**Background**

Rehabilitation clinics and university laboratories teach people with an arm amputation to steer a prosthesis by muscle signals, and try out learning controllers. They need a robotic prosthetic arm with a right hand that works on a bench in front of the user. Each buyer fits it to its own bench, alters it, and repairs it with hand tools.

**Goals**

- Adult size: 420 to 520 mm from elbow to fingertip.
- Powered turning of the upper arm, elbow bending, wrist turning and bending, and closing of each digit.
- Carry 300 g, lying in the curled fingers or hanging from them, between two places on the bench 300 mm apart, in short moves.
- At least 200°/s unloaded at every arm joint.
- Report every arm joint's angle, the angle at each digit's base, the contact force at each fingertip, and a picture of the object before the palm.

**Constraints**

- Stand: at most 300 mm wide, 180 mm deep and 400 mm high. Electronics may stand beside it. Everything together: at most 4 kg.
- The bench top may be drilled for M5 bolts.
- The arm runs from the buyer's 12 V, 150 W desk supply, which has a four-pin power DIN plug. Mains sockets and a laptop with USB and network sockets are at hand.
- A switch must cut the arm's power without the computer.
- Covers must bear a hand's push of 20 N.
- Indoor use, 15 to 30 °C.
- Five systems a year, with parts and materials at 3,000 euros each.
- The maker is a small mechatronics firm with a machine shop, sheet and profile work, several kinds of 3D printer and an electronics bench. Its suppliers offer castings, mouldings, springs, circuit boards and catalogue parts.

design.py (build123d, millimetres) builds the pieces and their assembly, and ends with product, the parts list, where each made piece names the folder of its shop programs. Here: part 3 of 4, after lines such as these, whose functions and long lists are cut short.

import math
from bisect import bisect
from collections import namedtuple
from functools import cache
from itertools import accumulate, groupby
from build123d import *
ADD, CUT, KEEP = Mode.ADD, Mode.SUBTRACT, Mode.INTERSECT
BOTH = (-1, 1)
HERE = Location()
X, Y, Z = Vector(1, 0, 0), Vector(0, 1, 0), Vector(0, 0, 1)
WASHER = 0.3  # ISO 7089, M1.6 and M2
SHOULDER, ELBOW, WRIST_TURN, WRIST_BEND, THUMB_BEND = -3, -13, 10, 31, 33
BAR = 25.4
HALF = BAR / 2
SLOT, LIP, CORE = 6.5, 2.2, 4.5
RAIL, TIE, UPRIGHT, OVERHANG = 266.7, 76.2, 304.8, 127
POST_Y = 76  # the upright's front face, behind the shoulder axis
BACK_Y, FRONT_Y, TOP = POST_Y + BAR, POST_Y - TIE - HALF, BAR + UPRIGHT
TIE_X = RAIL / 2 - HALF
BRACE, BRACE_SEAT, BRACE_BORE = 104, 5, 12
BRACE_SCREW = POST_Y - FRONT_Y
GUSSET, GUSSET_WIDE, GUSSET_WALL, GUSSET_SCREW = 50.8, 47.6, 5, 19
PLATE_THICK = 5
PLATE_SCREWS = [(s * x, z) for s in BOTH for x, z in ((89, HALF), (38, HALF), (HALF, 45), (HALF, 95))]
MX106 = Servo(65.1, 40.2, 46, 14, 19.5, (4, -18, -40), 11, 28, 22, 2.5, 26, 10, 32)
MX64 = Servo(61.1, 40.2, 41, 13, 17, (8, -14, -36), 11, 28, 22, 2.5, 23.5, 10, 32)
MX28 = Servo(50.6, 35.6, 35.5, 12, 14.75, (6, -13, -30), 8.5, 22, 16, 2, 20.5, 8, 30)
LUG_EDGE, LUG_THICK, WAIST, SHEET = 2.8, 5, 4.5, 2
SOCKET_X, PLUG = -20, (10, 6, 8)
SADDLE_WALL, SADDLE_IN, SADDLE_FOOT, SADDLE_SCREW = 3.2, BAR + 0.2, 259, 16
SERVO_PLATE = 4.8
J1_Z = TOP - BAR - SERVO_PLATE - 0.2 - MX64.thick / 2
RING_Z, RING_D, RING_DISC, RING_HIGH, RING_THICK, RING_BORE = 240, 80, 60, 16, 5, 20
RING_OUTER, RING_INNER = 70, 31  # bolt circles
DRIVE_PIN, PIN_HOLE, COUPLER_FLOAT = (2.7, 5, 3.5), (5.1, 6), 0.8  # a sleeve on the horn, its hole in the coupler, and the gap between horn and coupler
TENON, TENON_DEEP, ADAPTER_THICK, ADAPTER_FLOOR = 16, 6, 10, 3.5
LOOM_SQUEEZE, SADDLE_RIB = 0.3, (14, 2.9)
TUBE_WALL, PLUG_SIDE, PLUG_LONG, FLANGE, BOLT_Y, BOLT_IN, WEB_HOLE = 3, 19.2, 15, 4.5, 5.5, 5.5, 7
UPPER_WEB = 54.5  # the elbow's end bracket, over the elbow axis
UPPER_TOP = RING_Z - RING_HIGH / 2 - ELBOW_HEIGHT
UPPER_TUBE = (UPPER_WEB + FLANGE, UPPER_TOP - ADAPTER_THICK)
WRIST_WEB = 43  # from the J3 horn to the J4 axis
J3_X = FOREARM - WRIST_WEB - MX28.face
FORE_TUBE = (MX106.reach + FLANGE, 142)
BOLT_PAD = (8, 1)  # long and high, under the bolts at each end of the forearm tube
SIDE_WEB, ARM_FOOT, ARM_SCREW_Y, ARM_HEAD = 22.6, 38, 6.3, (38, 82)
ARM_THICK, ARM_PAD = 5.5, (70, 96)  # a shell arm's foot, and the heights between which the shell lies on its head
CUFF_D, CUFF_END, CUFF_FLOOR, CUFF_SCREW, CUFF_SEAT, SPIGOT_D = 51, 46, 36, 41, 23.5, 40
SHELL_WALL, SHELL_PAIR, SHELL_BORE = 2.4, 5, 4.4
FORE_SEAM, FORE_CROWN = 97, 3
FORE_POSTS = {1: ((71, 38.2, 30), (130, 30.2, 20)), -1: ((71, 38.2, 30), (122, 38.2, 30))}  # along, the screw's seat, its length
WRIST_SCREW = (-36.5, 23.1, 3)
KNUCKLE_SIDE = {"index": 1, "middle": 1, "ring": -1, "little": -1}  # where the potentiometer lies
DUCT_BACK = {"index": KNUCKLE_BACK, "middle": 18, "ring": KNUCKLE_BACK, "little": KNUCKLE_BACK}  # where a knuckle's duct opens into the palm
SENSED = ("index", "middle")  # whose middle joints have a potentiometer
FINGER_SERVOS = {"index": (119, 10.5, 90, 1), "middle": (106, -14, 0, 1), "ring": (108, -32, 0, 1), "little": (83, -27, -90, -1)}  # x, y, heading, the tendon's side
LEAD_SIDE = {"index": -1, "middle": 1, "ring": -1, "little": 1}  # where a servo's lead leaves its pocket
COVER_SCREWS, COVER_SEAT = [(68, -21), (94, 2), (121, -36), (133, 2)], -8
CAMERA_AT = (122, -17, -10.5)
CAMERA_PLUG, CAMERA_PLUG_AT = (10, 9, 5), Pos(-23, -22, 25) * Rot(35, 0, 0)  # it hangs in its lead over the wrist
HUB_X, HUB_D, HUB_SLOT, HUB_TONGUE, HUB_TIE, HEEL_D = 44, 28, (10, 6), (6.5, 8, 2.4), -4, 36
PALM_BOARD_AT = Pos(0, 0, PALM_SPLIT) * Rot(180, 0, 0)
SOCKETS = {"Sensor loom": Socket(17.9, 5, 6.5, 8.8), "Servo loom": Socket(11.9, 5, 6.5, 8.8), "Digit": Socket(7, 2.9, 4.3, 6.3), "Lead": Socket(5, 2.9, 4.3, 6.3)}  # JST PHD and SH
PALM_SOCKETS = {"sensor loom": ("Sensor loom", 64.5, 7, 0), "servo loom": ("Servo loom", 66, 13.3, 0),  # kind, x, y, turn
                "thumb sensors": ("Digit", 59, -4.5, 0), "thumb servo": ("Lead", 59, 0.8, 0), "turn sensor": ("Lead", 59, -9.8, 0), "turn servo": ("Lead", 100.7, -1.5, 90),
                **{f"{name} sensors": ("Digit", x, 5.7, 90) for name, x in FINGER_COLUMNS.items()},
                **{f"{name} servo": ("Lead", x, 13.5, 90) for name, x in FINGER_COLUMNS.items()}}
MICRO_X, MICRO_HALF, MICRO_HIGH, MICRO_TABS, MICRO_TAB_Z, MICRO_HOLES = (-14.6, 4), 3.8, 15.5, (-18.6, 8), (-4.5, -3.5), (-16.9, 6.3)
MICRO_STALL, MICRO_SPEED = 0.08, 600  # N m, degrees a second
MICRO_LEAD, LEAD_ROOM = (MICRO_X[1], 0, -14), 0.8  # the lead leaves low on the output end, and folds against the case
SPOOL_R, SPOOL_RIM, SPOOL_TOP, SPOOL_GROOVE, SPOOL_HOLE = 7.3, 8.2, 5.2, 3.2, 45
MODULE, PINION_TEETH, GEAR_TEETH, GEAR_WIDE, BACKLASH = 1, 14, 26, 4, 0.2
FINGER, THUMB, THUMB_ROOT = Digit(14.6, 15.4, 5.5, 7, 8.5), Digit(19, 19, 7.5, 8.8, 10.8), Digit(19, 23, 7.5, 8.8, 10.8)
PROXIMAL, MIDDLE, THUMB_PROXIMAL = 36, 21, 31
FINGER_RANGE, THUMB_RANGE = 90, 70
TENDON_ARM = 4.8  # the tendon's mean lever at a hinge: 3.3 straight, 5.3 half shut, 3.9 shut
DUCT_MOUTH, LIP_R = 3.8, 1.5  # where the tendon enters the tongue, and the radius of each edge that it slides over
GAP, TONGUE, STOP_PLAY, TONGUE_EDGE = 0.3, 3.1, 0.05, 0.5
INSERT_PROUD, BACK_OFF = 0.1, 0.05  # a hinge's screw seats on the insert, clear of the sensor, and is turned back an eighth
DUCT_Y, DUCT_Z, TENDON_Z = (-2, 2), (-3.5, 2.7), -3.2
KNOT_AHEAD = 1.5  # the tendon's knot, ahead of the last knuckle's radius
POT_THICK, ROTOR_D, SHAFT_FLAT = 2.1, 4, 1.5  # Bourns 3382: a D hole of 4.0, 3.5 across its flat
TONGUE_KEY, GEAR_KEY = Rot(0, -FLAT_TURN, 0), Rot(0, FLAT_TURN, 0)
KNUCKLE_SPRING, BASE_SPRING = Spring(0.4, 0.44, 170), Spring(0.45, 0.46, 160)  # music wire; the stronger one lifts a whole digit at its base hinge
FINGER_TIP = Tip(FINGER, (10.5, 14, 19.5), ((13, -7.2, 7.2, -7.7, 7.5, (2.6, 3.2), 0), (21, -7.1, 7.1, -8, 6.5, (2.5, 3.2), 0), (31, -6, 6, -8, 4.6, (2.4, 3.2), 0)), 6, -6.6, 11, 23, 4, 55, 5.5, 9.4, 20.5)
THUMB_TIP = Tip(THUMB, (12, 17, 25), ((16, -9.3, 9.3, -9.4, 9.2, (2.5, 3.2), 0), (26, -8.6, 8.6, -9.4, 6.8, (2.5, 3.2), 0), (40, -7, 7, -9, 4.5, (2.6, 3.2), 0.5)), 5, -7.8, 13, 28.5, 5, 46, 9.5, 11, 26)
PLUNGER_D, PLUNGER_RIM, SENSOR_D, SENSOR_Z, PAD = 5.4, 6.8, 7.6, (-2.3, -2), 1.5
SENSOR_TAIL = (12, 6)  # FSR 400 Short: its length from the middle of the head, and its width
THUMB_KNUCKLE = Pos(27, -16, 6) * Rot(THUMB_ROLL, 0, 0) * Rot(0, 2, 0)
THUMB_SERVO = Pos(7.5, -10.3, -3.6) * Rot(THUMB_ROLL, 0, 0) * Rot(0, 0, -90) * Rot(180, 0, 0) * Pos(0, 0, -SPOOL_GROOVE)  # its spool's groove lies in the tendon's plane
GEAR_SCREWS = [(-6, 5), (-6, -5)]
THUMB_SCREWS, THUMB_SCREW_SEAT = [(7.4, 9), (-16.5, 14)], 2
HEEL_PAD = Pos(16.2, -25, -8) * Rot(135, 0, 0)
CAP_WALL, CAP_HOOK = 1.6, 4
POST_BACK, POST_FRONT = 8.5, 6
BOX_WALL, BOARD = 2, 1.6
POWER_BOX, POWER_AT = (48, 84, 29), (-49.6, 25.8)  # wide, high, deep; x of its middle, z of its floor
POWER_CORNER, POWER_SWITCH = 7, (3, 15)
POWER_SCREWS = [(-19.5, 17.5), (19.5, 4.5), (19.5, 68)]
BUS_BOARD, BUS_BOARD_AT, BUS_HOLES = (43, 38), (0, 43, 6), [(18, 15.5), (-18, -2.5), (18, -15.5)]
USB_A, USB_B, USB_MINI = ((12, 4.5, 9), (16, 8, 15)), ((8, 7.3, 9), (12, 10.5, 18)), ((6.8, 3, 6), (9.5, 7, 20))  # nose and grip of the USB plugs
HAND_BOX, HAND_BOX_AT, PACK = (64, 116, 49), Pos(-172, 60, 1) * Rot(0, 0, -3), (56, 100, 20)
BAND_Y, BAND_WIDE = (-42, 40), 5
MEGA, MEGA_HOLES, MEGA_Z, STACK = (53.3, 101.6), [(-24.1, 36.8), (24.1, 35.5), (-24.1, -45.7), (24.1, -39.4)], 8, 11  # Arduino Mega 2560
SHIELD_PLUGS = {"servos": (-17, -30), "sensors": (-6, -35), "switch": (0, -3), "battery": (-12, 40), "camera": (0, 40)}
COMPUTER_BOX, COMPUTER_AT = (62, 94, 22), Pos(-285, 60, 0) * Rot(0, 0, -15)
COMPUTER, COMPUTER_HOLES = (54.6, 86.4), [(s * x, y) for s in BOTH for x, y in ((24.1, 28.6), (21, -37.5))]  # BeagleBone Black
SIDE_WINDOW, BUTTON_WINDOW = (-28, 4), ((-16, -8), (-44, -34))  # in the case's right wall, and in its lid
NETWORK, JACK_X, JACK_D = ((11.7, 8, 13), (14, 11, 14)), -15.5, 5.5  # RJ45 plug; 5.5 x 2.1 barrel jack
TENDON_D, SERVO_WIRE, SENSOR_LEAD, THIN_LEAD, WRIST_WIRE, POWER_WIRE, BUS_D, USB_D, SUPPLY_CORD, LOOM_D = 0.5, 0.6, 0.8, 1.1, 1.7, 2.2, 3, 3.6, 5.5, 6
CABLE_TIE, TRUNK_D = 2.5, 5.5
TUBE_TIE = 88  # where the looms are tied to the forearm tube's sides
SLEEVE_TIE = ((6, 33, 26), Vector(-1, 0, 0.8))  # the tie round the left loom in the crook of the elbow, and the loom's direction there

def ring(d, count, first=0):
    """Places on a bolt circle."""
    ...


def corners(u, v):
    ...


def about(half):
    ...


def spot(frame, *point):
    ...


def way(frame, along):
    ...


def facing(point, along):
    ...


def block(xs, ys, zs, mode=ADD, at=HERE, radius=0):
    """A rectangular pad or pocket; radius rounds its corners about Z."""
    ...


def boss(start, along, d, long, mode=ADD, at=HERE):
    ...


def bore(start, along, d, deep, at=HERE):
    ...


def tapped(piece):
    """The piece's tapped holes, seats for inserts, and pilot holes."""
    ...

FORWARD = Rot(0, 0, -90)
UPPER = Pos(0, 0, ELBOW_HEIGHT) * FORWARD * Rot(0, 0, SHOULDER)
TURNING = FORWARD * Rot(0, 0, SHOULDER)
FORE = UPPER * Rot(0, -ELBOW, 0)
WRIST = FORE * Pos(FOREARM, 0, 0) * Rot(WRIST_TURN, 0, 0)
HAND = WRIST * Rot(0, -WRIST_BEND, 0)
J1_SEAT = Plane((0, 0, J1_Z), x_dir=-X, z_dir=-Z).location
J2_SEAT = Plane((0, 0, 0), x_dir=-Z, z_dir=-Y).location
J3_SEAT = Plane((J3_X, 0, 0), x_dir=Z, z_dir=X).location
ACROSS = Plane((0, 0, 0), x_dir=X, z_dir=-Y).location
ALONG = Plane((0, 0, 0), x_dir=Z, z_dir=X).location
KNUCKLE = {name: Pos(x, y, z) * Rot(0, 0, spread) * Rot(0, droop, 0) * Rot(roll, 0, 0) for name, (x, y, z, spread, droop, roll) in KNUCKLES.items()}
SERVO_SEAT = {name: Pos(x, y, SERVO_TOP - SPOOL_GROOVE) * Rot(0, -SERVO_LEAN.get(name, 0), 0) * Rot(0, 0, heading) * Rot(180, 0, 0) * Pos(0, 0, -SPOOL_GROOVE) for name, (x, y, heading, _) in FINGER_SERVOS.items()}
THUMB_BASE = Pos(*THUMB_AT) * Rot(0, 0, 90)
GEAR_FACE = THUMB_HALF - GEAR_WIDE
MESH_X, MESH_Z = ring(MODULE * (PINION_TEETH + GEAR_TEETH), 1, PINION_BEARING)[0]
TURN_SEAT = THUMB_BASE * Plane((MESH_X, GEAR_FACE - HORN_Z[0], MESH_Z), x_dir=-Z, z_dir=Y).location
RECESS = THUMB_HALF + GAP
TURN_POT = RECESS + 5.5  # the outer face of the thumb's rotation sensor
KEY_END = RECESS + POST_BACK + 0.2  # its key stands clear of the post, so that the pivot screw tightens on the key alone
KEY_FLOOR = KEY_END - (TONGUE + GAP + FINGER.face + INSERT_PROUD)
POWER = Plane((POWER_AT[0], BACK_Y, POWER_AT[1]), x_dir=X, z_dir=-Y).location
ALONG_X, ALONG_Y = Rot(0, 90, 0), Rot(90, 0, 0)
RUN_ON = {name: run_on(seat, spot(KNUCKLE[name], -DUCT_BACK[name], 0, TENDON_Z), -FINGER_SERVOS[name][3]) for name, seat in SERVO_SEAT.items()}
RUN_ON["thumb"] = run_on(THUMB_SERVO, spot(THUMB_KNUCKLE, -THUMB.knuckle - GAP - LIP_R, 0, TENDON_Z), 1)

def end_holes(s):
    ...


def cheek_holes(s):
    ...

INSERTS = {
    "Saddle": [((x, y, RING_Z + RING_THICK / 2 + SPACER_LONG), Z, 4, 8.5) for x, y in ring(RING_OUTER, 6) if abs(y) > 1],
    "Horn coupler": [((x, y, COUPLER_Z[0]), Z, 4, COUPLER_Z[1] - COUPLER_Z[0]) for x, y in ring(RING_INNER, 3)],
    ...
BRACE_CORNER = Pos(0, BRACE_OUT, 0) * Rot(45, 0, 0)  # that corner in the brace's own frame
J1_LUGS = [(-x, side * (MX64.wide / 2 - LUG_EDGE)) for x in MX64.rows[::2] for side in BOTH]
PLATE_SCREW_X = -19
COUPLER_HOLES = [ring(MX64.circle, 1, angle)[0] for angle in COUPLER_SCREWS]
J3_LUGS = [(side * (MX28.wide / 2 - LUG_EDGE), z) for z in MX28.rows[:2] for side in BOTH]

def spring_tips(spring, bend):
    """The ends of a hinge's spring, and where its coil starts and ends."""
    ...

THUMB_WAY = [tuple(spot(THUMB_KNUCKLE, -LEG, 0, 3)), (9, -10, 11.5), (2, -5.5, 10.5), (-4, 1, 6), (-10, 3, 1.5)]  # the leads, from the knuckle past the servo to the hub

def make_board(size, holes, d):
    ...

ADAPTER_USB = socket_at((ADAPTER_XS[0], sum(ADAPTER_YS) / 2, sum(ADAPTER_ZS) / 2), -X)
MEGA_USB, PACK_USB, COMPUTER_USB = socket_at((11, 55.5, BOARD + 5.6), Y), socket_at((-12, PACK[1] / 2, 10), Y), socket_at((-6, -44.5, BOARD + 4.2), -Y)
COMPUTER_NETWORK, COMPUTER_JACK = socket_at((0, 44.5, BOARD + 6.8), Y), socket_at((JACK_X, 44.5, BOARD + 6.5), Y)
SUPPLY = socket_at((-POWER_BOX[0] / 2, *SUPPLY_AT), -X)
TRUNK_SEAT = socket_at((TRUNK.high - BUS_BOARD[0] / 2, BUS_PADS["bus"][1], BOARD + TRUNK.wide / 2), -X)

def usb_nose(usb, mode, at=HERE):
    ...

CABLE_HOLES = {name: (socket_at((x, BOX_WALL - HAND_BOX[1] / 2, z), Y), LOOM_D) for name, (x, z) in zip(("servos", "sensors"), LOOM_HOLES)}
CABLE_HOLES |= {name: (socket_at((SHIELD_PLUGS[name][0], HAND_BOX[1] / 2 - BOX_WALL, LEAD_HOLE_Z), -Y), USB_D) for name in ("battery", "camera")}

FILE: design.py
def make_computer_lid():
    wide, long, high = COMPUTER_BOX
    with BuildPart() as part:
        block(about(wide / 2), about(long / 2), (6 + BOARD, high), radius=6)
        chamfer(part.edges().group_by(Axis.Z)[-1], 0.8)
        block(about(wide / 2 - BOX_WALL), about(long / 2 - BOX_WALL), (0, high - BOX_WALL), CUT, radius=4)
        for start, *_ in INSERTS["Computer case lid"]:
            boss(start, Z, 7, high - start[2] - 1)
        for side in BOTH:
            block((side * 21, side * 27), (-32, 23), (15, high), CUT)  # over the headers
        block(about(9), (24, long), (0, high), CUT)  # network socket
        block((JACK_X - 5, 0), (40, long), (0, high - 2.8), CUT)  # supply socket
        block((JACK_X - 5, JACK_X + 3), (35, long), (high - 2.8, high), CUT)
        block(*BUTTON_WINDOW, (15, high), CUT, radius=1)
        block((-14.4, 2.4), (-long, -40), (0, 16.4), CUT)  # USB socket
        tapped("Computer case lid")
    return part.part


def make_computer():
    with BuildPart() as part:
        add(make_board(COMPUTER, COMPUTER_HOLES, 3.2))
        for side in BOTH:
            block((side * 21.6, side * 26.6), (-31, 22), (BOARD, BOARD + 8.5))
        block(about(8), (25, 44.5), (BOARD, BOARD + 13.5))
        block((-13, 1), (-44.5, -30), (BOARD, BOARD + 7.4))
        block((JACK_X - 4.5, JACK_X + 4.5), (31, 44.5), (BOARD, BOARD + 11))
        usb_nose(USB_A, CUT, COMPUTER_USB)
        usb_nose(NETWORK, CUT, COMPUTER_NETWORK)
        bore((0, 0, 0), -Z, JACK_D, 9, COMPUTER_JACK)
        block(about(7), about(7), (BOARD, BOARD + 1.2))
    return part.part


# ======== Putting it together. Each call places a copy on a body and notes the step that brings it there.

places, bodies, order, joins, joints, couples, drives, stops, springs, beside = {}, {"stand": []}, [], [], [], [], [], [], [], []


def put(piece, on, at):
    places.setdefault(piece, []).append(at)
    copy = f"{piece}-{len(places[piece])}"
    bodies.setdefault(on, []).append(copy)
    return copy


def step(steps, copies, at=HERE, along=Z, travel=20):
    steps.append({"put": copies, "from": way(at, along), "travel": travel} if steps else {"put": copies})


def fit(steps, piece, on, at, along=Z, travel=20, glued_to=None):
    copy = put(piece, on, at)
    step(steps, [copy], at, along, travel)
    if glued_to:
        joins.append([copy, glued_to, "glue"])
    for along, seats in groupby(INSERTS.get(piece, ()), key=lambda seat: seat[1]):
        inserts = [put(f"Insert M{d}", on, at * facing(start, -along)) for start, _, d, _ in seats]
        step(steps, inserts, at, -along, 10)
        joins.extend([insert, copy, "press"] for insert in inserts)  # knurled, and melted in with a hot iron
    return copy


def fit_group(steps, name, group, at, along, travel):
    first = not steps
    steps += [{"group": name, "steps": group}, {"put": ["@" + name]} if first else {"put": ["@" + name], "from": way(at, along), "travel": travel}]


def fit_with_inserts(steps, piece, on, at, along, travel=20):
    group = []
    fit_group(steps, fit(group, piece, on, at).lower(), group, at, along, travel)


def screws(steps, piece, on, at, seats, out):
    """On the arm, screws in metal threads go in with a thread locker that is safe on plastics; thread-forming screws hold by themselves."""
    step(steps, [put(piece, on, at * facing(seat, out)) for seat in seats], at, out, max(float(piece.rpartition("x")[2]) + 6, 18))


def tie(steps, piece, on, at, held):
    copy = put(piece, on, at)
    steps.append({"put": [copy], "in_place": "tied"})
    joins.append([copy, held, "tie"])


def hinge(name, on, moves, at, axis, span=None):
    joints.append({"name": name, "type": "hinge", "on": on, "moves": moves, "at": at.position, "axis": way(at, axis), **({"range": span} if span else {})})


def slot_nuts(faces, out, slide, travel):
    for face in faces:
        fit(order, "Slot nut", "stand", Plane(Vector(face) - out * LIP, x_dir=slide, z_dir=out).location, X, travel)


def slot_screws(faces, out, through):
    screws(order, "Button screw M6x12" if through > 4 else "Button screw M6x10", "stand", HERE, [Vector(face) + out * through for face in faces], out)


def butted_bar(piece, at, ends, slide, travel):
    """A profile whose end screws slide into the slot of the one that it butts on."""
    group = []
    copy = fit(group, piece, "stand", at)
    for seats, out in ends:
        screws(group, "Button screw M6x12", "stand", at, seats, out)
    fit_group(order, copy.lower(), group, HERE, slide, travel)


def slot_pair(y, z):
    return [(side * HALF, y, z) for side in BOTH]


def build_stand():
    fit(order, "Base rail", "stand", Pos(0, POST_Y + HALF, HALF) * ALONG_X)
    for side in BOTH:
        butted_bar("Base tie", Pos(side * TIE_X, POST_Y, HALF) * ALONG_Y, [([(0, 0, -LIP)], -Z), ([(0, 0, TIE + LIP)], Z)], X * side, 30)
    fit(order, "Base rail", "stand", Pos(0, FRONT_Y, HALF) * ALONG_X, Z, RAIL)
    butted_bar("Upright", Pos(0, POST_Y + HALF, BAR), [(slot_pair(0, -LIP), -Z)], X, RAIL / 2 + BAR)
    faces = [(x, BACK_Y, z) for x, z in PLATE_SCREWS]
    for x, y, z in sorted(faces, key=lambda face: (abs(face[0]), face[2])):
        slot_nuts([(x, y, z)], Y, *((Z, UPRIGHT) if z > BAR else (X * math.copysign(1, x), 110)))
    fit(order, "Back plate", "stand", Pos(0, BACK_Y + PLATE_THICK, 0) * ALONG_Y, -Z)
    slot_screws(faces, Y, PLATE_THICK)
    foot, head = slot_pair(FRONT_Y, BAR), slot_pair(POST_Y, BAR + BRACE_SCREW)
    slot_nuts(foot, Z, X, 160)
    slot_nuts(head, -Y, Z, 230)
    corner = Pos(0, POST_Y, BAR)
    step(order, [put("Brace", "stand", corner * BRACE_CORNER.inverse())], HERE, (Z - Y).normalized(), 30)
    slot_screws(foot, Z, BRACE_SEAT)
    slot_screws(head, -Y, BRACE_SEAT)
    post = slot_pair(POST_Y, TOP - BAR - GUSSET_SCREW)
    slot_nuts(post, -Y, Z, 60)
    fit(order, "Gusset", "stand", Pos(0, POST_Y, TOP - BAR), -Y)
    slot_screws(post, -Y, GUSSET_WALL)


def bus_servo(group, name, s, joint, on, moves, case, horn, rating, sockets=BOTH, idler=False):
    """A servo with its plugs, and on a hinge its idler bearing. rating: stall torque in N m, rpm.
    The arm works in short moves, at up to half of stall; a fifth of stall can be held for good."""
    pair = [put(f"{name} servo", on, case), put(f"{name} horn", moves, horn)]
    step(group, pair)
    drives.append({"joint": joint, "by": pair, "rated": rating[0] / 2, "peak": rating[0], "speed": 6 * rating[1], "brake": False})
    for side in sockets:
        joins.append([fit(group, "Bus plug", on, case * Pos(SOCKET_X, side * (s.wide / 2 - WAIST), 0) * Rot(90 - 90 * side, 0, 0), Y, 10), pair[0], "press"])  # its friction latch
    if idler:
        flip = Rot(180, 0, 0)
        step(group, [put(f"{name} idler cap", on, case * flip), put(f"{name} idler", moves, horn * flip)], case, -Z, 10)
        screws(group, "Button screw M3x8", on, case, [(0, 0, -s.face - 1)], -Z)


def both_faces(piece, on, at, holes, z):
    for side in BOTH:
        screws(order, piece, on, at, [(x, y, side * z) for x, y in holes], Z * side)


def tube_bolts(on, at, z, pad=0):
    screws(order, f"Button screw M3x{35 if pad else 30}", on, at, [(HALF + pad, side * BOLT_Y, z) for side in BOTH], X)
    step(order, [put("Lock nut M3", on, at * facing((-HALF - pad, side * BOLT_Y, z), -X)) for side in BOTH], at, -X, 10)


def bracket_group(bracket, adapter, on, seat, place, web):
    """A bracket with the printed adapter that is screwed to its web. web: the frame of the web's outer face."""
    group = []
    fit(group, adapter, on, place)
    step(group, [put(bracket, on, seat)], web, -Z)
    screws(group, "Cap screw M2.5x6", on, web, [(x, y, -SHEET) for x, y in corners(WEB_HOLE, WEB_HOLE)], -Z)
    return group


def build_shoulder():
    under = [spot(FORWARD, PLATE_SCREW_X, side * HALF, TOP - BAR) for side in BOTH]
    over = [spot(FORWARD, x, y, TOP) for x, y in corners(SADDLE_SCREW, HALF)]
    slot_nuts(under, -Z, -Y, 90)
    slot_nuts(over, Z, -Y, 90)
    group = []
    bus_servo(group, "Shoulder", MX64, "shoulder", "stand", "upper arm", FORWARD * J1_SEAT, TURNING * J1_SEAT, (6, 63))
    fit(group, "Servo plate", "stand", FORWARD)
    screws(group, "Cap screw M2.5x10", "stand", FORWARD, [(x, y, J1_Z + MX64.lug + 5.5) for x, y in J1_LUGS], Z)
    fit_group(order, "shoulder servo", group, HERE, -Z, 20)
    slot_screws(under, -Z, SERVO_PLATE)
    pins = [(x, y, J1_Z - MX64.face - DRIVE_PIN[2]) for x, y in COUPLER_HOLES]
    step(order, [put("Drive sleeve", "upper arm", TURNING * Pos(*pin)) for pin in pins], HERE, -Z)
    screws(order, "Cap screw M2.5x6", "upper arm", TURNING, pins, -Z)
    fit_with_inserts(order, "Saddle", "stand", FORWARD, X, 90)
    slot_screws(over, Z, SADDLE_WALL)  # 0.6 N m here and on the servo plate, which puts 11 MPa on the PLA
    studs = [start[:2] for start, *_ in INSERTS["Saddle"]]
    step(order, [put("Ring spacer", "stand", FORWARD * Pos(x, y, RING_Z + RING_THICK / 2)) for x, y in studs], HERE, -Z)
    group = []
    fit(group, "Horn coupler", "upper arm", TURNING)
    step(group, [put("Slewing ring", "stand", FORWARD * Pos(0, 0, RING_Z)), put("Slewing hub", "upper arm", TURNING * Pos(0, 0, RING_Z))], HERE, -Z, 30)
    fit(group, "Shoulder adapter", "upper arm", UPPER, -Z)
    screws(group, "Cap screw M4x25", "upper arm", UPPER, [(x, y, UPPER_TOP - ADAPTER_FLOOR) for x, y in ring(RING_INNER, 3)], -Z)
    fit_group(order, "slewing ring", group, HERE, -Z, 20)
    screws(order, "Cap screw M4x35", "stand", FORWARD, [(x, y, RING_Z - RING_THICK / 2) for x, y in studs], -Z)
    hinge("shoulder", "stand", "upper arm", Pos(0, 0, RING_Z), Z, [-90 - SHOULDER, 90 - SHOULDER])

def build_upper_arm():
    on, case, web = "upper arm", UPPER * J2_SEAT, UPPER * Pos(0, 0, UPPER_WEB)
    fit(order, "Upper tube", on, UPPER, -Z)
    tube_bolts(on, UPPER, UPPER_TUBE[1] - BOLT_IN)
    fit_group(order, "elbow hanger", bracket_group("Elbow end bracket", "Tube adapter", on, case, web, web), HERE, -Z, 20)
    tube_bolts(on, UPPER, UPPER_TUBE[0] + BOLT_IN)
    group = []
    bus_servo(group, "Elbow", MX106, "elbow", on, "forearm", case, FORE * ACROSS, (8.4, 45), idler=True)
    fit_group(order, "elbow servo", group, HERE, -Z, 12)
    both_faces("Cap screw M2.5x6", on, case, end_holes(MX106), MX106.lug + SHEET)
    for turn in (0, 180):
        at = UPPER * Rot(0, 0, turn)
        group, feet = [], [(side * ARM_SCREW_Y, ARM_FOOT) for side in BOTH]
        arm = fit(group, "Shell arm", on, at)
        fit(group, "Side bracket", on, at * J2_SEAT, -Y, 10)
        screws(group, "Button screw M3x12", on, at, [(SIDE_WEB + ARM_THICK, y, z) for y, z in feet], X)
        step(group, [put("Nut M3", on, at * facing((SIDE_WEB - SHEET, y, z), -X)) for y, z in feet], at, -X, 8)
        fit_group(order, arm.lower(), group, at, X, 15)
        both_faces("Cap screw M2.5x6", on, at * J2_SEAT, [(x, MX106.wide / 2 - LUG_EDGE) for x in MX106.rows[1:]], MX106.lug + SHEET)
    # The joint's own 110 degrees. On the stand the controller stops it where the hand meets the table; past a table's edge, the front rail does at 54 under level
    hinge("elbow", on, "forearm", UPPER, -Y, [-90 - ELBOW, 20 - ELBOW])


def upper_shell(side, name):
    fit(order, f"Upper shell {name}", "upper arm", UPPER, X * side, 50)
    screws(order, f"Cap screw M2x{10 + 2 * side}", "upper arm", UPPER, [(side * (ARM_HEAD[0] + 5 + 2 * side), s * SHELL_PAIR, ARM_HEAD[1]) for s in BOTH], X * side)


def hang_upper_arm():
    """Shoulder and upper arm are built on the overhang, which then slides down the upright's slots."""
    first, under = len(order), slot_pair(POST_Y - GUSSET_SCREW, TOP - BAR)
    at = Pos(0, POST_Y, TOP - HALF) * ALONG_Y
    order.append({"put": [put("Overhang", "stand", at)]})
    screws(order, "Button screw M6x12", "stand", at, slot_pair(0, -LIP), -Z)
    slot_nuts(under, -Z, -Y, OVERHANG)
    build_shoulder()
    build_upper_arm()
    upper_shell(-1, "rear")  # later it comes off with the shoulder turned aside
    order[first:] = [{"group": "shoulder and upper arm", "steps": order[first:]}, {"put": ["@shoulder and upper arm"], "path": [Z * 19, Y * -120]}]
    slot_screws(under, -Z, GUSSET_WALL)


def build_forearm():
    on, web = "forearm", FORE * Pos(MX106.reach, 0, 0) * ALONG
    fit_group(order, "elbow hinge", bracket_group("Elbow hinge bracket", "Tube adapter", on, FORE * ACROSS, web, web), FORE, X, 40)
    both_faces("Cap screw M2.5x4", on, FORE * ACROSS, cheek_holes(MX106), MX106.face + SHEET)
    fit_with_inserts(order, "Forearm tube", on, FORE, X)
    tube_bolts(on, FORE * ALONG, FORE_TUBE[0] + BOLT_IN, BOLT_PAD[1])
    group = []
    bus_servo(group, "Wrist", MX28, "wrist rotation", on, "wrist", FORE * J3_SEAT, FORE * Rot(WRIST_TURN, 0, 0) * J3_SEAT, (2.5, 55))
    fit(group, "Servo adapter", on, FORE, -X)
    screws(group, "Cap screw M2.5x10", on, FORE, [(J3_X - MX28.lug - 5.2, y, z) for y, z in J3_LUGS], -X)
    fit_group(order, "wrist rotation servo", group, FORE, X, 20)
    tube_bolts(on, FORE * ALONG, FORE_TUBE[1] - BOLT_IN, BOLT_PAD[1])
    tie(order, "Tube tie", on, FORE * Pos(TUBE_TIE, 0, 0), "Forearm tube-1")
    order.append({"put": [put("Loom tie", "upper arm", UPPER * Plane(SLEEVE_TIE[0], x_dir=Y.cross(SLEEVE_TIE[1]), z_dir=SLEEVE_TIE[1]).location)], "in_place": "tied"})
    hinge("wrist rotation", on, "wrist", WRIST * Pos(-WRIST_WEB - 5, 0, 0), X, [-90 - WRIST_TURN, 90 - WRIST_TURN])


def build_wrist():
    on, case = "wrist", WRIST * ACROSS
    fit(order, "Wrist end bracket", on, case, X)
    screws(order, "Cap screw M2x4", on, case, [(SHEET - WRIST_WEB, y, z) for y, z in ring(MX28.circle, 4, 45)], X)
    group = []
    bus_servo(group, "Wrist", MX28, "wrist flexion", on, "palm", case, HAND * ACROSS, (2.5, 55), sockets=[1], idler=True)
    fit_group(order, "wrist flexion servo", group, WRIST, X, 15)
    both_faces("Cap screw M2.5x6", on, case, end_holes(MX28), MX28.lug + SHEET)
    group = bracket_group("Wrist hinge bracket", "Wrist adapter", "palm", HAND * ACROSS, HAND, HAND * Pos(MX28.reach, 0, 0) * ALONG)
    fit_group(order, "wrist hinge", group, HAND, X, 30)
    both_faces("Cap screw M2x4", "palm", HAND * ACROSS, cheek_holes(MX28), MX28.face + SHEET)
    hinge("wrist flexion", on, "palm", WRIST, -Y, [-60 - WRIST_BEND, 60 - WRIST_BEND])


def micro_servo(steps, on, moves, at, wheel, tabs=False):
    pair = [put("Micro servo", on, at), put("Micro servo horn", moves, at)]
    step(steps, pair, at, Z, 30)
    if tabs:
        screws(steps, "Tapping screw M1.6x5", on, at, [(x, 0, MICRO_TAB_Z[1]) for x in MICRO_HOLES], Z)
    copy = fit(steps, wheel, moves, at)
    if wheel == "Spool":
        fit(steps, "Washer M1.6", moves, at * Pos(0, 0, SPOOL_TOP), Z, 5)
    screws(steps, "Tapping screw M1.6x6", moves, at, [(0, 0, SPOOL_TOP + WASHER * (wheel == "Spool"))], Z)
    return pair, copy


def glued(steps, pieces, on, at):
    copies = []
    for piece in pieces:
        copies.append(fit(steps, piece, on, at, X, 10, copies[-1] if copies else None))
    return copies


def fingertip(kind, tip, on, at):
    group, centre = [], at * Pos(tip.seams[2], 0, 0)
    copies = glued(group, [f"{kind} end pivot", f"{kind} tip lock", f"{kind} tip body"], on, at)
    fit(group, "Force sensor", on, centre, X, 16)
    plunger = fit(group, f"{kind} plunger", on, centre, X, 10)
    cap = fit(group, f"{kind} tip cap", on, at, X, 10, copies[-1])  # glue on the pegs only, away from sensor and plunger
    fit(group, f"{kind} tip pad", on, at, -Z, 10, cap)
    fit(group, "Plunger pad", on, centre * Pos(0, 0, tip.sole - 0.6 - PAD), -Z, 10, plunger)
    return group, copies[0]


def knuckle(steps, name, kind, digit, near, far, group, at, screw, sensed, side=1, bend=0, coil=KNUCKLE_SPRING):
    """One hinge of a digit. near, far: (body, copy) of the fork and of the tongue."""
    span = THUMB_RANGE if digit is THUMB else FINGER_RANGE
    bent, flip = at * Rot(0, bend, 0), Rot(0, 0, 90 - 90 * side)
    spring = fit(steps, "Base spring" if coil is BASE_SPRING else "Thumb tip spring" if bend else "Knuckle spring", near[0], at, X, 25)
    fit_group(steps, far[0], group, bent, X, 25)
    face = Pos(0, side * digit.face, 0)
    seat = at * face * Rot(90 - 90 * side, 0, 0)
    sensor = [put("Potentiometer", near[0], seat), put("Potentiometer rotor", far[0], bent * face * TONGUE_KEY * flip)] if sensed else [put("Sensor blank", near[0], seat)]
    steps.append({"put": sensor, "path": [way(at, Y * side * 2.5), way(at, X * 20 if near[0] == "palm" else Y * 12)]})
    fit(steps, f"{kind} insert", far[0], bent * TONGUE_KEY * flip, Y, 16)
    washer = digit.face + INSERT_PROUD + BACK_OFF
    fit(steps, "Washer M2", near[0], at * facing((0, side * washer, 0), Y * side), Z, 2)
    screws(steps, f"Tapping screw M2x{screw}", near[0], at, [(0, side * (washer + WASHER), 0)], Y * side)
    hinge(name, near[0], far[0], at, Y, [-bend, span - bend])
    stops.append({"joint": name, "at": -bend, "between": [far[1], near[1]]})
    tail, _, _, tip = spring_tips(coil, bend)
    springs.append({"copy": spring, "from": [near[0], spot(at, *tail)], "to": [far[0], spot(at, *tip)]})


def tendon_drive(name, on, seat, axis, pair, outer, share=1):
    """One spool closes all hinges of a digit together. In fact each hinge goes on until its segment touches the object."""
    hinges = 1 + share * len(outer)
    ratio = hinges * TENDON_ARM / SPOOL_R
    hinge(f"{name} spool", on, f"{name} spool", seat, axis)
    couples.append({"follows": f"{name} spool", "drive": f"{name} curl", "ratio": ratio, "cable": True})
    for joint in outer:
        couples.append({"follows": joint, "drive": f"{name} curl", "ratio": share, "cable": True})
    peak = MICRO_STALL * ratio / hinges
    drives.append({"joint": f"{name} curl", "by": pair, "rated": peak / 2, "peak": peak, "speed": MICRO_SPEED / ratio, "brake": False})


def build_finger(hand, name, pair):
    base, middle, end = (f"{name} {part}" for part in ("base", "middle", "tip"))
    first = HAND * KNUCKLE[name]
    second, third = first * Pos(PROXIMAL, 0, 0), first * Pos(PROXIMAL + MIDDLE, 0, 0)
    finger, outer = [], []
    a = glued(finger, ["Base pivot", "Base body", "Base fork"], base, first)
    fit(finger, "Finger pad", base, first, -Z, 10, a[1])
    b = glued(outer, ["Middle pivot", "Middle fork"], middle, second)
    tip, c = fingertip("Finger", FINGER_TIP, end, third)
    knuckle(outer, f"{name} end joint", "Finger", FINGER, (middle, b[-1]), (end, c), tip, third, 16, False)
    knuckle(finger, f"{name} middle joint", "Finger", FINGER, (base, a[-1]), (middle, b[0]), outer, second, 16, name in SENSED)
    knuckle(hand, f"{name} curl", "Finger", FINGER, ("palm", "Palm back-1"), (base, a[0]), finger, first, 17.5, True, KNUCKLE_SIDE[name], coil=BASE_SPRING)
    joints[-3:] = joints[:-4:-1]
    tendon_drive(name, "palm", HAND * SERVO_SEAT[name], Z * -FINGER_SERVOS[name][3], pair, [f"{name} middle joint", f"{name} end joint"])


THUMB_FRAME = HAND * THUMB_BASE
THUMB_FIRST = THUMB_FRAME * THUMB_KNUCKLE
THUMB_LAST = THUMB_FIRST * Pos(THUMB_PROXIMAL, 0, 0) * Rot(0, THUMB_BEND, 0)


def build_thumb(hand):
    on, at, turner, thumb, winder, outer = "thumb metacarpal", THUMB_FRAME, [], [], [], []
    turn_pair, pinion = micro_servo(turner, "palm", "thumb pinion", HAND * TURN_SEAT, "Pinion")
    fit_group(hand, "thumb rotation servo", turner, HAND, -Z, 35)
    fit(thumb, "Thumb metacarpal", on, at)
    pair, _ = micro_servo(winder, on, "thumb spool", at * THUMB_SERVO, "Spool")
    fit_group(thumb, "thumb curl servo", winder, at, X, 20)
    head = fit(thumb, "Thumb knuckle", on, at, X, 15)
    screws(thumb, "Tapping screw M2x16", on, at, [(THUMB_SCREW_SEAT, y, z) for y, z in THUMB_SCREWS], -X)
    fit(thumb, "Heel pad", on, at * HEEL_PAD, Z, 10, head)
    gear = fit(thumb, "Thumb gear", on, at, Y, 10)
    screws(thumb, "Tapping screw M2x6", on, at, [(x, GEAR_FACE + 2, z) for x, z in GEAR_SCREWS], Y)
    a = glued(outer, ["Thumb pivot", "Thumb body", "Thumb fork"], "thumb base", THUMB_FIRST)
    fit(outer, "Thumb pad", "thumb base", THUMB_FIRST, -Z, 10, a[1])
    tip, b = fingertip("Thumb", THUMB_TIP, "thumb tip", THUMB_LAST)
    hinge("thumb rotation", "palm", on, at, Y, [0, 90])
    knuckle(outer, "thumb end joint", "Thumb", THUMB, ("thumb base", a[-1]), ("thumb tip", b), tip, THUMB_FIRST * Pos(THUMB_PROXIMAL, 0, 0), 18.5, True, bend=THUMB_BEND)
    knuckle(thumb, "thumb curl", "Thumb", THUMB, (on, head), ("thumb base", a[0]), outer, at * THUMB_KNUCKLE, 22, True, coil=BASE_SPRING)
    joints[-2:] = joints[:-3:-1]
    tendon_drive("thumb", on, at * THUMB_SERVO, Z, pair, ["thumb end joint"], 1 - THUMB_BEND / THUMB_RANGE)
    face = at * Pos(0, TURN_POT, 0)
    step(hand, [put("Potentiometer", "palm", face * Rot(0, 90, 0)), put("Potentiometer rotor", on, face * GEAR_KEY)], at, -Z)
    fit_group(hand, "thumb", thumb, at, Vector(-MESH_X, 0, -MESH_Z).normalized(), 40)
    fit(hand, "Finger insert", on, at * Pos(0, KEY_FLOOR + TONGUE + GAP, 0) * GEAR_KEY, Y, 16)
    screws(hand, "Tapping screw M2x22", on, at, [(0, KEY_END, 0)], Y)
    screws(hand, "Tapping screw M2x10", "palm", at, [(0, -RECESS - POST_FRONT, 0)], -Y)
    hinge("thumb pinion", "palm", "thumb pinion", HAND * TURN_SEAT, Z)
    ratio = GEAR_TEETH / PINION_TEETH
    couples.append({"follows": "thumb pinion", "drive": "thumb rotation", "ratio": -ratio, "between": [pinion, gear]})
    drives.append({"joint": "thumb rotation", "by": turn_pair, "rated": MICRO_STALL / 2 * ratio * 0.9, "peak": MICRO_STALL * ratio * 0.9, "speed": MICRO_SPEED / ratio, "brake": False})


def socket_seat(name):
    _, x, y, turn = PALM_SOCKETS[name]
    return HAND * PALM_BOARD_AT * Pos(x, y, BOARD) * Rot(0, 0, turn)


def fit_palm_board(hand):
    group, sockets = [], {}
    board = fit(group, "Palm board", "palm", HAND * PALM_BOARD_AT)
    for name, (kind, *_) in PALM_SOCKETS.items():
        sockets[name] = fit(group, f"{kind} socket", "palm", socket_seat(name), Z, 10)
        joins.append([sockets[name], board, "solder"])
    fit_group(hand, "palm board", group, HAND, -Z, 30)
    for name, (kind, *_) in PALM_SOCKETS.items():
        joins.append([fit(hand, f"{kind} plug", "palm", socket_seat(name), Z, 10), sockets[name], "press"])  # its friction latch


def build_hand():
    hand, cover = [], []
    back = fit(hand, "Palm back", "palm", HAND)
    at = HAND * Pos(HUB_X, 0, 0)
    hub = fit(hand, "Wiring hub", "palm", at, -X, 15, back)
    tie(hand, "Hub tie", "palm", at * Pos(HUB_TIE, 0, 0), hub)
    winders = {name: micro_servo(hand, "palm", f"{name} spool", HAND * seat, "Spool", tabs=True) for name, seat in SERVO_SEAT.items()}
    build_thumb(hand)
    for name in ("middle", "index", "ring", "little"):
        build_finger(hand, name, winders[name][0])
    hand.append({"put": [put("Thumb screw cap", "palm", HAND)], "path": [way(HAND, Z * -CAP_HOOK), way(HAND, Y * 20)]})
    fit_palm_board(hand)
    lid = fit(cover, "Palm cover", "palm", HAND)
    fit(cover, "Camera", "palm", HAND * Pos(*CAMERA_AT), Z, 15, lid)
    fit_group(hand, "palm cover", cover, HAND, -Z, 30)
    screws(hand, "Tapping screw M2x12", "palm", HAND, [(x, y, COVER_SEAT) for x, y in COVER_SCREWS], -Z)
    fit_group(order, "hand", hand, HAND, X, 20)
    for y, z in ring(2 * CUFF_SEAT, 4):
        screws(order, "Button screw M3x8", "palm", HAND, [(CUFF_SCREW, y, z)], Vector(0, y, z).normalized())


def fit_shells():
    for side, name in ((1, "left"), (-1, "right")):
        x, seat, z = WRIST_SCREW
        fit(order, f"Wrist shell {name}", "wrist", WRIST, Y * side, 30)
        screws(order, "Cap screw M2x8", "wrist", WRIST, [(x, side * seat, s * z) for s in BOTH], Y * side)
    fit(order, "Camera plug", "wrist", WRIST * CAMERA_PLUG_AT)
    upper_shell(1, "front")
    for side, name in ((1, "top"), (-1, "bottom")):
        group = []
        glued(group, [f"Forearm {name} rear", f"Forearm {name} front"], "forearm", FORE)
        fit_group(order, f"forearm {name} shell", group, FORE, Vector(3, 0, 7).normalized() if side > 0 else -Z, 45)
        for x, seat, long in FORE_POSTS[side]:
            screws(order, f"Cap screw M2x{long}", "forearm", FORE, [(x, FORE_CROWN + s * SHELL_PAIR, side * seat) for s in BOTH], Z * side)


def switch(steps, name, at, box):
    pair = [put(name, "stand", at), put(f"{name} rocker", "stand", at)]
    step(steps, pair, at, Z, 25)
    joins.append([pair[0], box, "snap"])


def plug(piece, at, socket):
    joins.append([fit(order, piece, "stand", at, Z, 15), socket, "press"])  # held by its contact springs or latch


ARM_SWITCH = POWER * Plane((POWER_SWITCH[0], POWER_BOX[1], POWER_SWITCH[1]), x_dir=X, z_dir=Y).location
HAND_FLOOR = HAND_BOX_AT * Pos(0, 0, PACK[2])
HAND_SWITCH = HAND_FLOOR * Pos(0, -14, HAND_BOX[2])
MEGA_BOARD, COMPUTER_BOARD = HAND_FLOOR * Pos(0, 0, MEGA_Z), COMPUTER_AT * Pos(0, 0, 6)
SHIELD = MEGA_BOARD * Pos(0, 0, BOARD + STACK)


def build_boxes():
    on, group, cover = "stand", [], []
    fit(group, "Power box base", on, POWER)
    board = POWER * Pos(*BUS_BOARD_AT)
    bare = fit(group, "Bus board", on, board)
    outlet = fit(group, "Trunk socket", on, board * TRUNK_SEAT, Y, 10)
    joins.append([outlet, bare, "solder"])
    screws(group, "Pan screw M2x6", on, board, [(x, y, BOARD) for x, y in BUS_HOLES], Z)
    box = fit(cover, "Power box", on, POWER)
    adapter = fit(cover, "Bus adapter", on, POWER, -Z, 30, box)  # on double-sided tape
    inlet = fit(cover, "Supply socket", on, POWER * SUPPLY, Z, 15)
    fit(cover, "Ring nut", on, POWER * SUPPLY * facing((0, 0, -BOX_WALL), -Z), Z, 10)
    switch(cover, "Arm switch", ARM_SWITCH, box)
    fit_group(group, "power box cover", cover, POWER, Z, 25)
    fit_group(order, "power box", group, HERE, -X, 60)
    screws(order, "Cap screw M3x12", on, POWER, [(x, y, -PLATE_THICK) for x, y in POWER_SCREWS], -Z)
    plug("Supply plug", POWER * SUPPLY, inlet)
    plug("Trunk plug", board * TRUNK_SEAT, outlet)
    plug("Mini USB plug", POWER * ADAPTER_USB, adapter)

    stack, group, cover, fixed = [], [], [], len(bodies[on])
    pack = fit(stack, "Battery pack", on, HAND_BOX_AT)
    fit(group, "Hand box base", on, HAND_FLOOR)
    mega = fit(group, "Hand controller", on, MEGA_BOARD)
    step(group, [put("Board spacer", on, HAND_FLOOR * Pos(x, y, MEGA_Z + BOARD)) for x, y in MEGA_HOLES])
    fit(group, "Hand shield", on, SHIELD)
    screws(group, "Cap screw M2.5x20", on, SHIELD, [(x, y, BOARD) for x, y in MEGA_HOLES], Z)
    box = fit(cover, "Hand box", on, HAND_FLOOR)
    switch(cover, "Hand switch", HAND_SWITCH, box)
    for at, d in CABLE_HOLES.values():
        fit(cover, "Loom tie" if d == LOOM_D else "Lead tie", on, HAND_FLOOR * at, Z, 10)
    fit_group(group, "hand box cover", cover, HERE, Z, 40)
    screws(group, "Cap screw M2x8", on, HAND_FLOOR, [(x, y, 2) for (x, y, _), *_ in INSERTS["Hand box"]], -Z)
    fit_group(stack, "hand box", group, HERE, Z, 20)
    for y in BAND_Y:
        band = put("Rubber band", on, HAND_BOX_AT * Pos(0, y, 0))
        stack.append({"put": [band], "in_place": "wound"})
        joins.extend([band, held, "tie"] for held in (pack, box))
    fit_group(order, "hand controller", stack, HERE, Z, 20)

    group = []
    fit(group, "Computer case", on, COMPUTER_AT)
    computer = fit(group, "Computer", on, COMPUTER_BOARD)
    fit_with_inserts(group, "Computer case lid", on, COMPUTER_AT, Z)
    screws(group, "Cap screw M2.5x10", on, COMPUTER_AT, [(x, y, 3) for x, y in COMPUTER_HOLES], -Z)
    fit_group(order, "computer", group, HERE, Z, 20)
    plug("USB-A plug", HAND_BOX_AT * PACK_USB, pack)
    plug("USB-A plug", COMPUTER_BOARD * COMPUTER_USB, computer)
    plug("Barrel plug", COMPUTER_BOARD * COMPUTER_JACK, computer)
    plug("Network plug", COMPUTER_BOARD * COMPUTER_NETWORK, computer)
    plug("USB-B plug", MEGA_BOARD * MEGA_USB, mega)
    beside.extend(bodies[on][fixed:])


for stage in (build_stand, hang_upper_arm, build_forearm, build_wrist, build_hand, fit_shells, build_boxes):
    stage()


LEAD_Z = (4.2, 3.3)  # the force sensor's lead and a potentiometer's pass over a hinge's spring, and wrap round it as the hinge closes
cables = []


def via(on, frame, *points):
    """Points of a way on one body: x, y, z, and the direction there if it is fixed."""
    return [(on, spot(frame, *point[:3]), way(frame, point[3]) if point[3:] else None) for point in points]


def cable(d, *legs, finish="black rubber"):
    """Where no direction is fixed, the cable follows the circle through the neighbouring points."""
    points = [point for leg in legs for point in leg]
    chords = [b[1] - a[1] for a, b in zip(points, points[1:])]
    free = [a * (b.length / a.length) + b * (a.length / b.length) for a, b in zip(chords[:1] + chords, chords + chords[-1:])]
    cables.append({"d": d, "finish": finish, "through": [[on, point, (along if fixed is None else fixed).normalized()] for (on, point, fixed), along in zip(points, free)]})


def servo_lead(across, *legs):
    """Ground, supply and pulse, side by side."""
    for k, colour in enumerate(("black", "red", "yellow"), -1):
        cable(SERVO_WIRE, [(on, point + way(HAND, across) * k * SERVO_WIRE, fixed) for leg in legs for on, point, fixed in leg], finish=f"{colour} rubber")


def duct(hinges, z, inset=0):
    """Down a digit, hinge by hinge. hinges: (digit, near body, far body, frame of the fork, frame of the tongue)."""
    return [point for digit, near, far, fork, tongue in hinges for point in via(far, tongue, (DUCT_MOUTH + inset, 0, z, -X)) + via(near, fork, (-digit.knuckle - GAP - inset, 0, z, -X))]


def from_pot(digit, on, fork, side=1):
    x = -digit.knuckle - 0.75
    return via(on, fork, (x, side * (digit.face - POT_THICK), 0, Y * -side), (x, side * 3.8, 0, Y * -side), (x - 3.6, side * 0.2, 0, -X))


def from_tip(tip, on, at):
    """The tendon's knot, and the force sensor's tail."""
    knot = tip.digit.knuckle + KNOT_AHEAD
    return via(on, at, (knot, 0, tip.sole + 1, Z), (knot - 0.2, 0, TENDON_Z, Z - X)), via(on, at, (tip.seams[2] - SENSOR_TAIL[0] + 1, 0, SENSOR_Z[1], Z))


def round_spool(name, on, seat, sense):
    """The tendon, of braided UHMWPE, runs on to the spool and lies in its groove as far as the hole; its spare turn isn't drawn"""
    start, r = RUN_ON[name], SPOOL_R + 0.1
    turn = (SPOOL_HOLE - start) * sense % 360
    angles = [start + sense * turn * k / 6 for k in range(7)]
    return via(on, seat * Rot(0, 0, start), (r, -sense * 4, SPOOL_GROOVE - 0.3)) + [point for a in angles for point in via(f"{name} spool", seat * Rot(0, 0, a), (r, 0, SPOOL_GROOVE, Y * sense))]


def plugged(name, along=0, lean=0):
    """A lead ends in its plug on the palm board. The housing goes on after threading."""
    return via("palm", socket_seat(name), (along, 0, SOCKETS[PALM_SOCKETS[name][0]].mated, (lean, 0, -1)))


PALM_WAYS = {  # a finger's sensor leads lie in a loop, which gives the 18 that the closing finger draws; the thumb's loops give what it draws as it turns and curls
    "index sensors": [(123, 14, 14), (128, -1, 11), (124, 1, -10), (118, -4, -13), (109, -8, -13)],
    "middle sensors": [(124, -13, 1), (118, -7, -4), (115, -8, -8), (112, -11, -10), (107, -20, -13)],
    "ring sensors": [(120, -23, 7), (119, -18, 5), (123, -13, -7), (121, -24, -7), (104, -18, -9), (84, -6, -14)],
    "little sensors": [(103, -45, -4), (110, -37, -11), (105, -27, -7), (102, -22, -11), (95, -21, -15), (89, -15, -15)],
    "index servo": [(106, 9, 5), (104, 0, -6), (100, -5, -10)],
    "middle servo": [(98, -23, 2), (98, -22, -5), (95, -18, -14)],
    "ring servo": [(102, -23, 11), (91, -19, -7), (85, -16, -14)],
    "little servo": [(72, -31, 5), (74, -22, -10), (76, -18, -14)],
    "thumb sensors": [(84, -6, -16), (78, -13, -15), (70, -10, -15), (64, -6, -17), (64, 1, -17)],
    "thumb servo": [(83, -8, -12), (71, -7, -14), (69, -5, -15), (66, -2, -15), (62, 0, -14)],
    "turn servo": [(87, -3, -12), (93, -3, -14)],
    "turn sensor": [(62, 15, -8), (60, 14, -14)],
    "camera": [(101, -17, -8), (69, -16, -13), (63, -15, -14), (52, -11, -6)],
}


def to_board(name, aside=0):
    return via("palm", HAND * Pos(0, -aside, 0), *PALM_WAYS[name]) + plugged(name, aside)


def from_servo(on, seat, side):
    """The lead folds against the case's end and leaves sideways."""
    x, _, z = MICRO_LEAD
    return via(on, seat, (*MICRO_LEAD, X), (x + 2, side * 2.2, z, Y * side), (x + 2, side * (MICRO_HALF + 1.5), z, Y * side))


def wire_finger(name):
    """A finger's sensors share supply and ground in one five-pin plug."""
    names = ["palm"] + [f"{name} {part}" for part in ("base", "middle", "tip")]
    frames = [HAND * KNUCKLE[name] * Pos(x, 0, 0) for x in (0, PROXIMAL, PROXIMAL + MIDDLE)]
    hinges = [(FINGER, near, far, at, at) for near, far, at in zip(names, names[1:], frames)][::-1]
    knot, tail = from_tip(FINGER_TIP, names[-1], frames[-1])
    mouth = lambda z, inset=0: via("palm", frames[0], (inset - DUCT_BACK[name], 0, z, -X))
    seat = HAND * SERVO_SEAT[name]
    cable(TENDON_D, knot, duct(hinges, TENDON_Z, LIP_R), mouth(TENDON_Z, LIP_R), round_spool(name, "palm", seat, -FINGER_SERVOS[name][3]), finish="white cord")
    leads = [tail + duct(hinges, LEAD_Z[0]) + mouth(LEAD_Z[0]), from_pot(FINGER, "palm", frames[0], KNUCKLE_SIDE[name]) + mouth(0.3)]
    if name in SENSED:
        leads.append(from_pot(FINGER, names[1], frames[1]) + duct(hinges[2:], LEAD_Z[1]) + mouth(LEAD_Z[1]))
    for lead, aside in zip(leads, (0, -SENSOR_LEAD, SENSOR_LEAD)):
        cable(SENSOR_LEAD, lead, to_board(f"{name} sensors", aside))
    servo_lead(X, from_servo("palm", seat, LEAD_SIDE[name]), to_board(f"{name} servo"))


def wire_thumb():
    on, fork = "thumb metacarpal", THUMB_FIRST * Pos(THUMB_PROXIMAL, 0, 0)
    hinges = [(THUMB, "thumb base", "thumb tip", fork, THUMB_LAST), (THUMB, on, "thumb base", THUMB_FIRST, THUMB_FIRST)]
    knot, tail = from_tip(THUMB_TIP, "thumb tip", THUMB_LAST)
    cable(TENDON_D, knot, duct(hinges, TENDON_Z, LIP_R), round_spool("thumb", on, THUMB_FRAME * THUMB_SERVO, 1), finish="white cord")
    leads = [tail + duct(hinges, LEAD_Z[0]), from_pot(THUMB, "thumb base", fork) + duct(hinges[1:], LEAD_Z[1]), from_pot(THUMB, on, THUMB_FIRST)[:2]]
    onward = lambda y: via(on, THUMB_FRAME, (-12.5, y, -2.5)) + via("palm", THUMB_FRAME, (-19, y, -7, -X))
    for lead, aside in zip(leads, (0, -SENSOR_LEAD, SENSOR_LEAD)):
        cable(SENSOR_LEAD, lead, via(on, THUMB_FRAME, THUMB_WAY[0]), via(on, THUMB_FRAME * Pos(0, 0, aside), *THUMB_WAY[1:]), onward(2.2 + aside), to_board("thumb sensors", aside))
    servo_lead(Y, via(on, THUMB_FRAME * THUMB_SERVO, (*MICRO_LEAD, X)), via(on, THUMB_FRAME, *THUMB_WAY[2:]), onward(4.4), to_board("thumb servo"))
    servo_lead(X, via("palm", HAND * TURN_SEAT, (*MICRO_LEAD, X)), to_board("turn servo"))
    cable(SENSOR_LEAD, via("palm", THUMB_FRAME, (-5.5, TURN_POT - 1, 7.3, -X)), to_board("turn sensor"))


def through_hub(y, d):
    """From the palm, under the hub's tongue and its tie, to the wrist's hinge bracket."""
    return via("palm", HAND, (HUB_X - 1, y, -d / 2, -X), (MX28.reach + 1, y, -d / 2, -X))


def wire_camera():
    """Its two twisted pairs, supply and data, plug into the socket on the camera's own board."""
    end = lambda side, y=0: via("wrist", WRIST * CAMERA_PLUG_AT, (side * CAMERA_PLUG[0] / 2, y, 0, -X))
    for side, colour in zip(BOTH, ("green", "red")):
        aside = Pos(0, side * SERVO_WIRE / 2, 0)
        cable(SERVO_WIRE, via("palm", HAND * aside * Pos(*CAMERA_AT), (-5.5, 0, 2.2, -X)), via("palm", HAND * aside, *PALM_WAYS["camera"]),
              through_hub((1 + side / 2) * SERVO_WIRE - HUB_TONGUE[1], THIN_LEAD), via("palm", HAND * aside, (24, -12, 8, Z)), via("wrist", WRIST, (5, side - 22, 27)), end(1, 2 * side), finish=f"{colour} rubber")
    cable(THIN_LEAD, end(-1), via("wrist", WRIST, (-33, -18, 28), (-27, -12, 30), (-14, -11, 32), (-10, -10, 28), (LOOM_START[0], -LOOM_START[1], LOOM_START[2], -X)))


WRIST_LOOPS = [[(14, -20, 28), (6, -28, 32), (-6, -18, 32)], [(13, -19, 33), (6, -24, 38), (-5, -15, 35)], [(12, -20, 36), (7, -19, 40), (-1, -11, 38)], [(10, 9, 38), (5, 8, 41), (-4, -2, 35)],
               [(10, -10, 37), (5, -9, 40), (-4, 2, 35)], [(11, 22, 36), (6, 22, 38), (-4, 15, 33)], [(11, 30, 34), (0, 29, 36), (-5, 17, 31)], [(14, 17, 35), (10, 39, 34), (-2, 23, 29)]]  # long enough for the hand bent right down
LOOM_START = (-15, 9, 23.5)
LOOM_WAYS = {  # in the upper arm, up to the overhang, and from there to the table
    -1: ([(7, -35, 22), (2, -36, 26), (-28, -24, 55), (-20, -26, 88), (20, -30, 99), (44, -15, 106)], [(1, -54, 266), (0, -69, 285), (-13, -69, 309)],
         [(-28, 47, 315), (-32, 61, 301), (-30, 67, 255), (-31, 67, 165), (-39, 42, 112), (-47, 10, 91), (-65, -20, 81), (-91, -42, 67), (-122, -54, 63), (-154, -46, 68)]),
    1: ([(*SLEEVE_TIE[0], SLEEVE_TIE[1]), (-18, 29, 44), (-28, 20, 77), (-9, 31, 93), (21, 35, 101), (38, 26, 116)], [(20, -48, 260), (18, -70, 282), (19, -72, 301)],
        [(28, 48, 315), (32, 64, 297), (25, 66, 245), (-14, 68, 175), (-33, 40, 112), (-42, 9, 86), (-60, -21, 76), (-85, -45, 63), (-118, -60, 62), (-152, -49, 62)]),
}


def into_box(name):
    """Through the hand box's wall and its tie to a header of the shield."""
    at = HAND_FLOOR * CABLE_HOLES[name][0]
    return via("stand", at, (0, 0, -BOX_WALL, Z), (0, 0, CABLE_TIE, Z)) + [("stand", spot(SHIELD, *SHIELD_PLUGS[name], BOARD + 6), way(at, (0, -0.9, 0.4)))]


def wire_looms():
    """The hand's wires loop over the wrist and go on in two braided sleeves. These are fast at the forearm tube and under the saddle;
    between the two, a loop in the upper arm gives what shoulder and elbow draw."""
    for k, loop in enumerate(WRIST_LOOPS):
        y, side = WRIST_WIRE * (k - 3.5), math.copysign(1, k - 3.5)
        (on, start, heading), = plugged("sensor loom" if side > 0 else "servo loom", 2 * (k % 4 - 1.5), 1)
        cable(WRIST_WIRE, [(on, start, -heading)], via("palm", HAND, (57, 0.7 * y - 4.5, -14.5), (51, 0.9 * y - 2, -6.5)), through_hub(y, WRIST_WIRE), via("palm", HAND, (23.5, 1.6 * y, 7.5, Z)),
              via("wrist", WRIST, *loop, (LOOM_START[0], side * LOOM_START[1], LOOM_START[2], (-1, 0, -0.3))))
    slot_x, slot_z = HALF + CORE + (LOOM_D - LOOM_SQUEEZE) / 2, TOP - HALF
    for (side, (inside, rising, hanging)), name in zip(LOOM_WAYS.items(), ("servos", "sensors")):
        cable(LOOM_D, via("wrist", WRIST, (LOOM_START[0], side * LOOM_START[1], LOOM_START[2], -X), (-38, side * 7, 18.5)),
              via("forearm", FORE, (155, side * 13, 17), (126, side * 24, 12), (TUBE_TIE + CABLE_TIE / 2, side * (HALF + LOOM_D / 2), 9, -X), (56, side * 26, 12), (25, side * 35, 8)), via("upper arm", UPPER, *inside),
              via("stand", HERE, *rising, (side * slot_x, POST_Y - OVERHANG - 1, slot_z, Y), (side * slot_x, 24, slot_z, Y), *hanging),
              into_box(name))

COVER_LOOPS = {  # slack that lets the power box's cover come off: supply, switch and adapter wires
    -1: ([(-2, 20, 12), (8, 16, 8), (19, 19, 16), (13, 25, 25), (-3, 26, 19)], [(-11, 41, 24), (2, 29, 23), (11, 33, 23), (13, 39, 22)], [(-4, 19, 25), (10, 15, 25), (13, 20, 19), (7, 24, 15)]),
    1: ([(0, 25, 11), (9, 22, 8), (21, 26, 16), (15, 33, 24), (-2, 32, 20)], [(3, 48, 14), (7, 31, 13), (12, 29, 14), (20, 33, 21), (18, 46, 23)], [(4, 18.5, 26), (14, 15, 24), (17, 18, 20), (11, 25, 15)]),
}
BUS_WAYS = {  # along the shoulder servo, and in a loop through the upper arm
    "elbow": ([(-20, -22.8, 283, X), (26, -22.8, 283, X), (45, -24, 270)], [(40, -22, 108), (23, -20, 85), (-10, -23, 74), (-22, -28, 50), (-11, -29, 39)]),
    "wrist": ([(-24, -8, 283), (-20, 14, 284), (0, 22.8, 283, X), (26, 22.8, 283, X), (50, 16, 276)], [(44, 16, 102), (29, 24, 87), (19, 21, 83), (-13, 20, 71), (-12, 35, 44), (-2, 38, 20), (11, 37, 5)]),
}
ELBOW_SPLICE = (0, -27, 52)
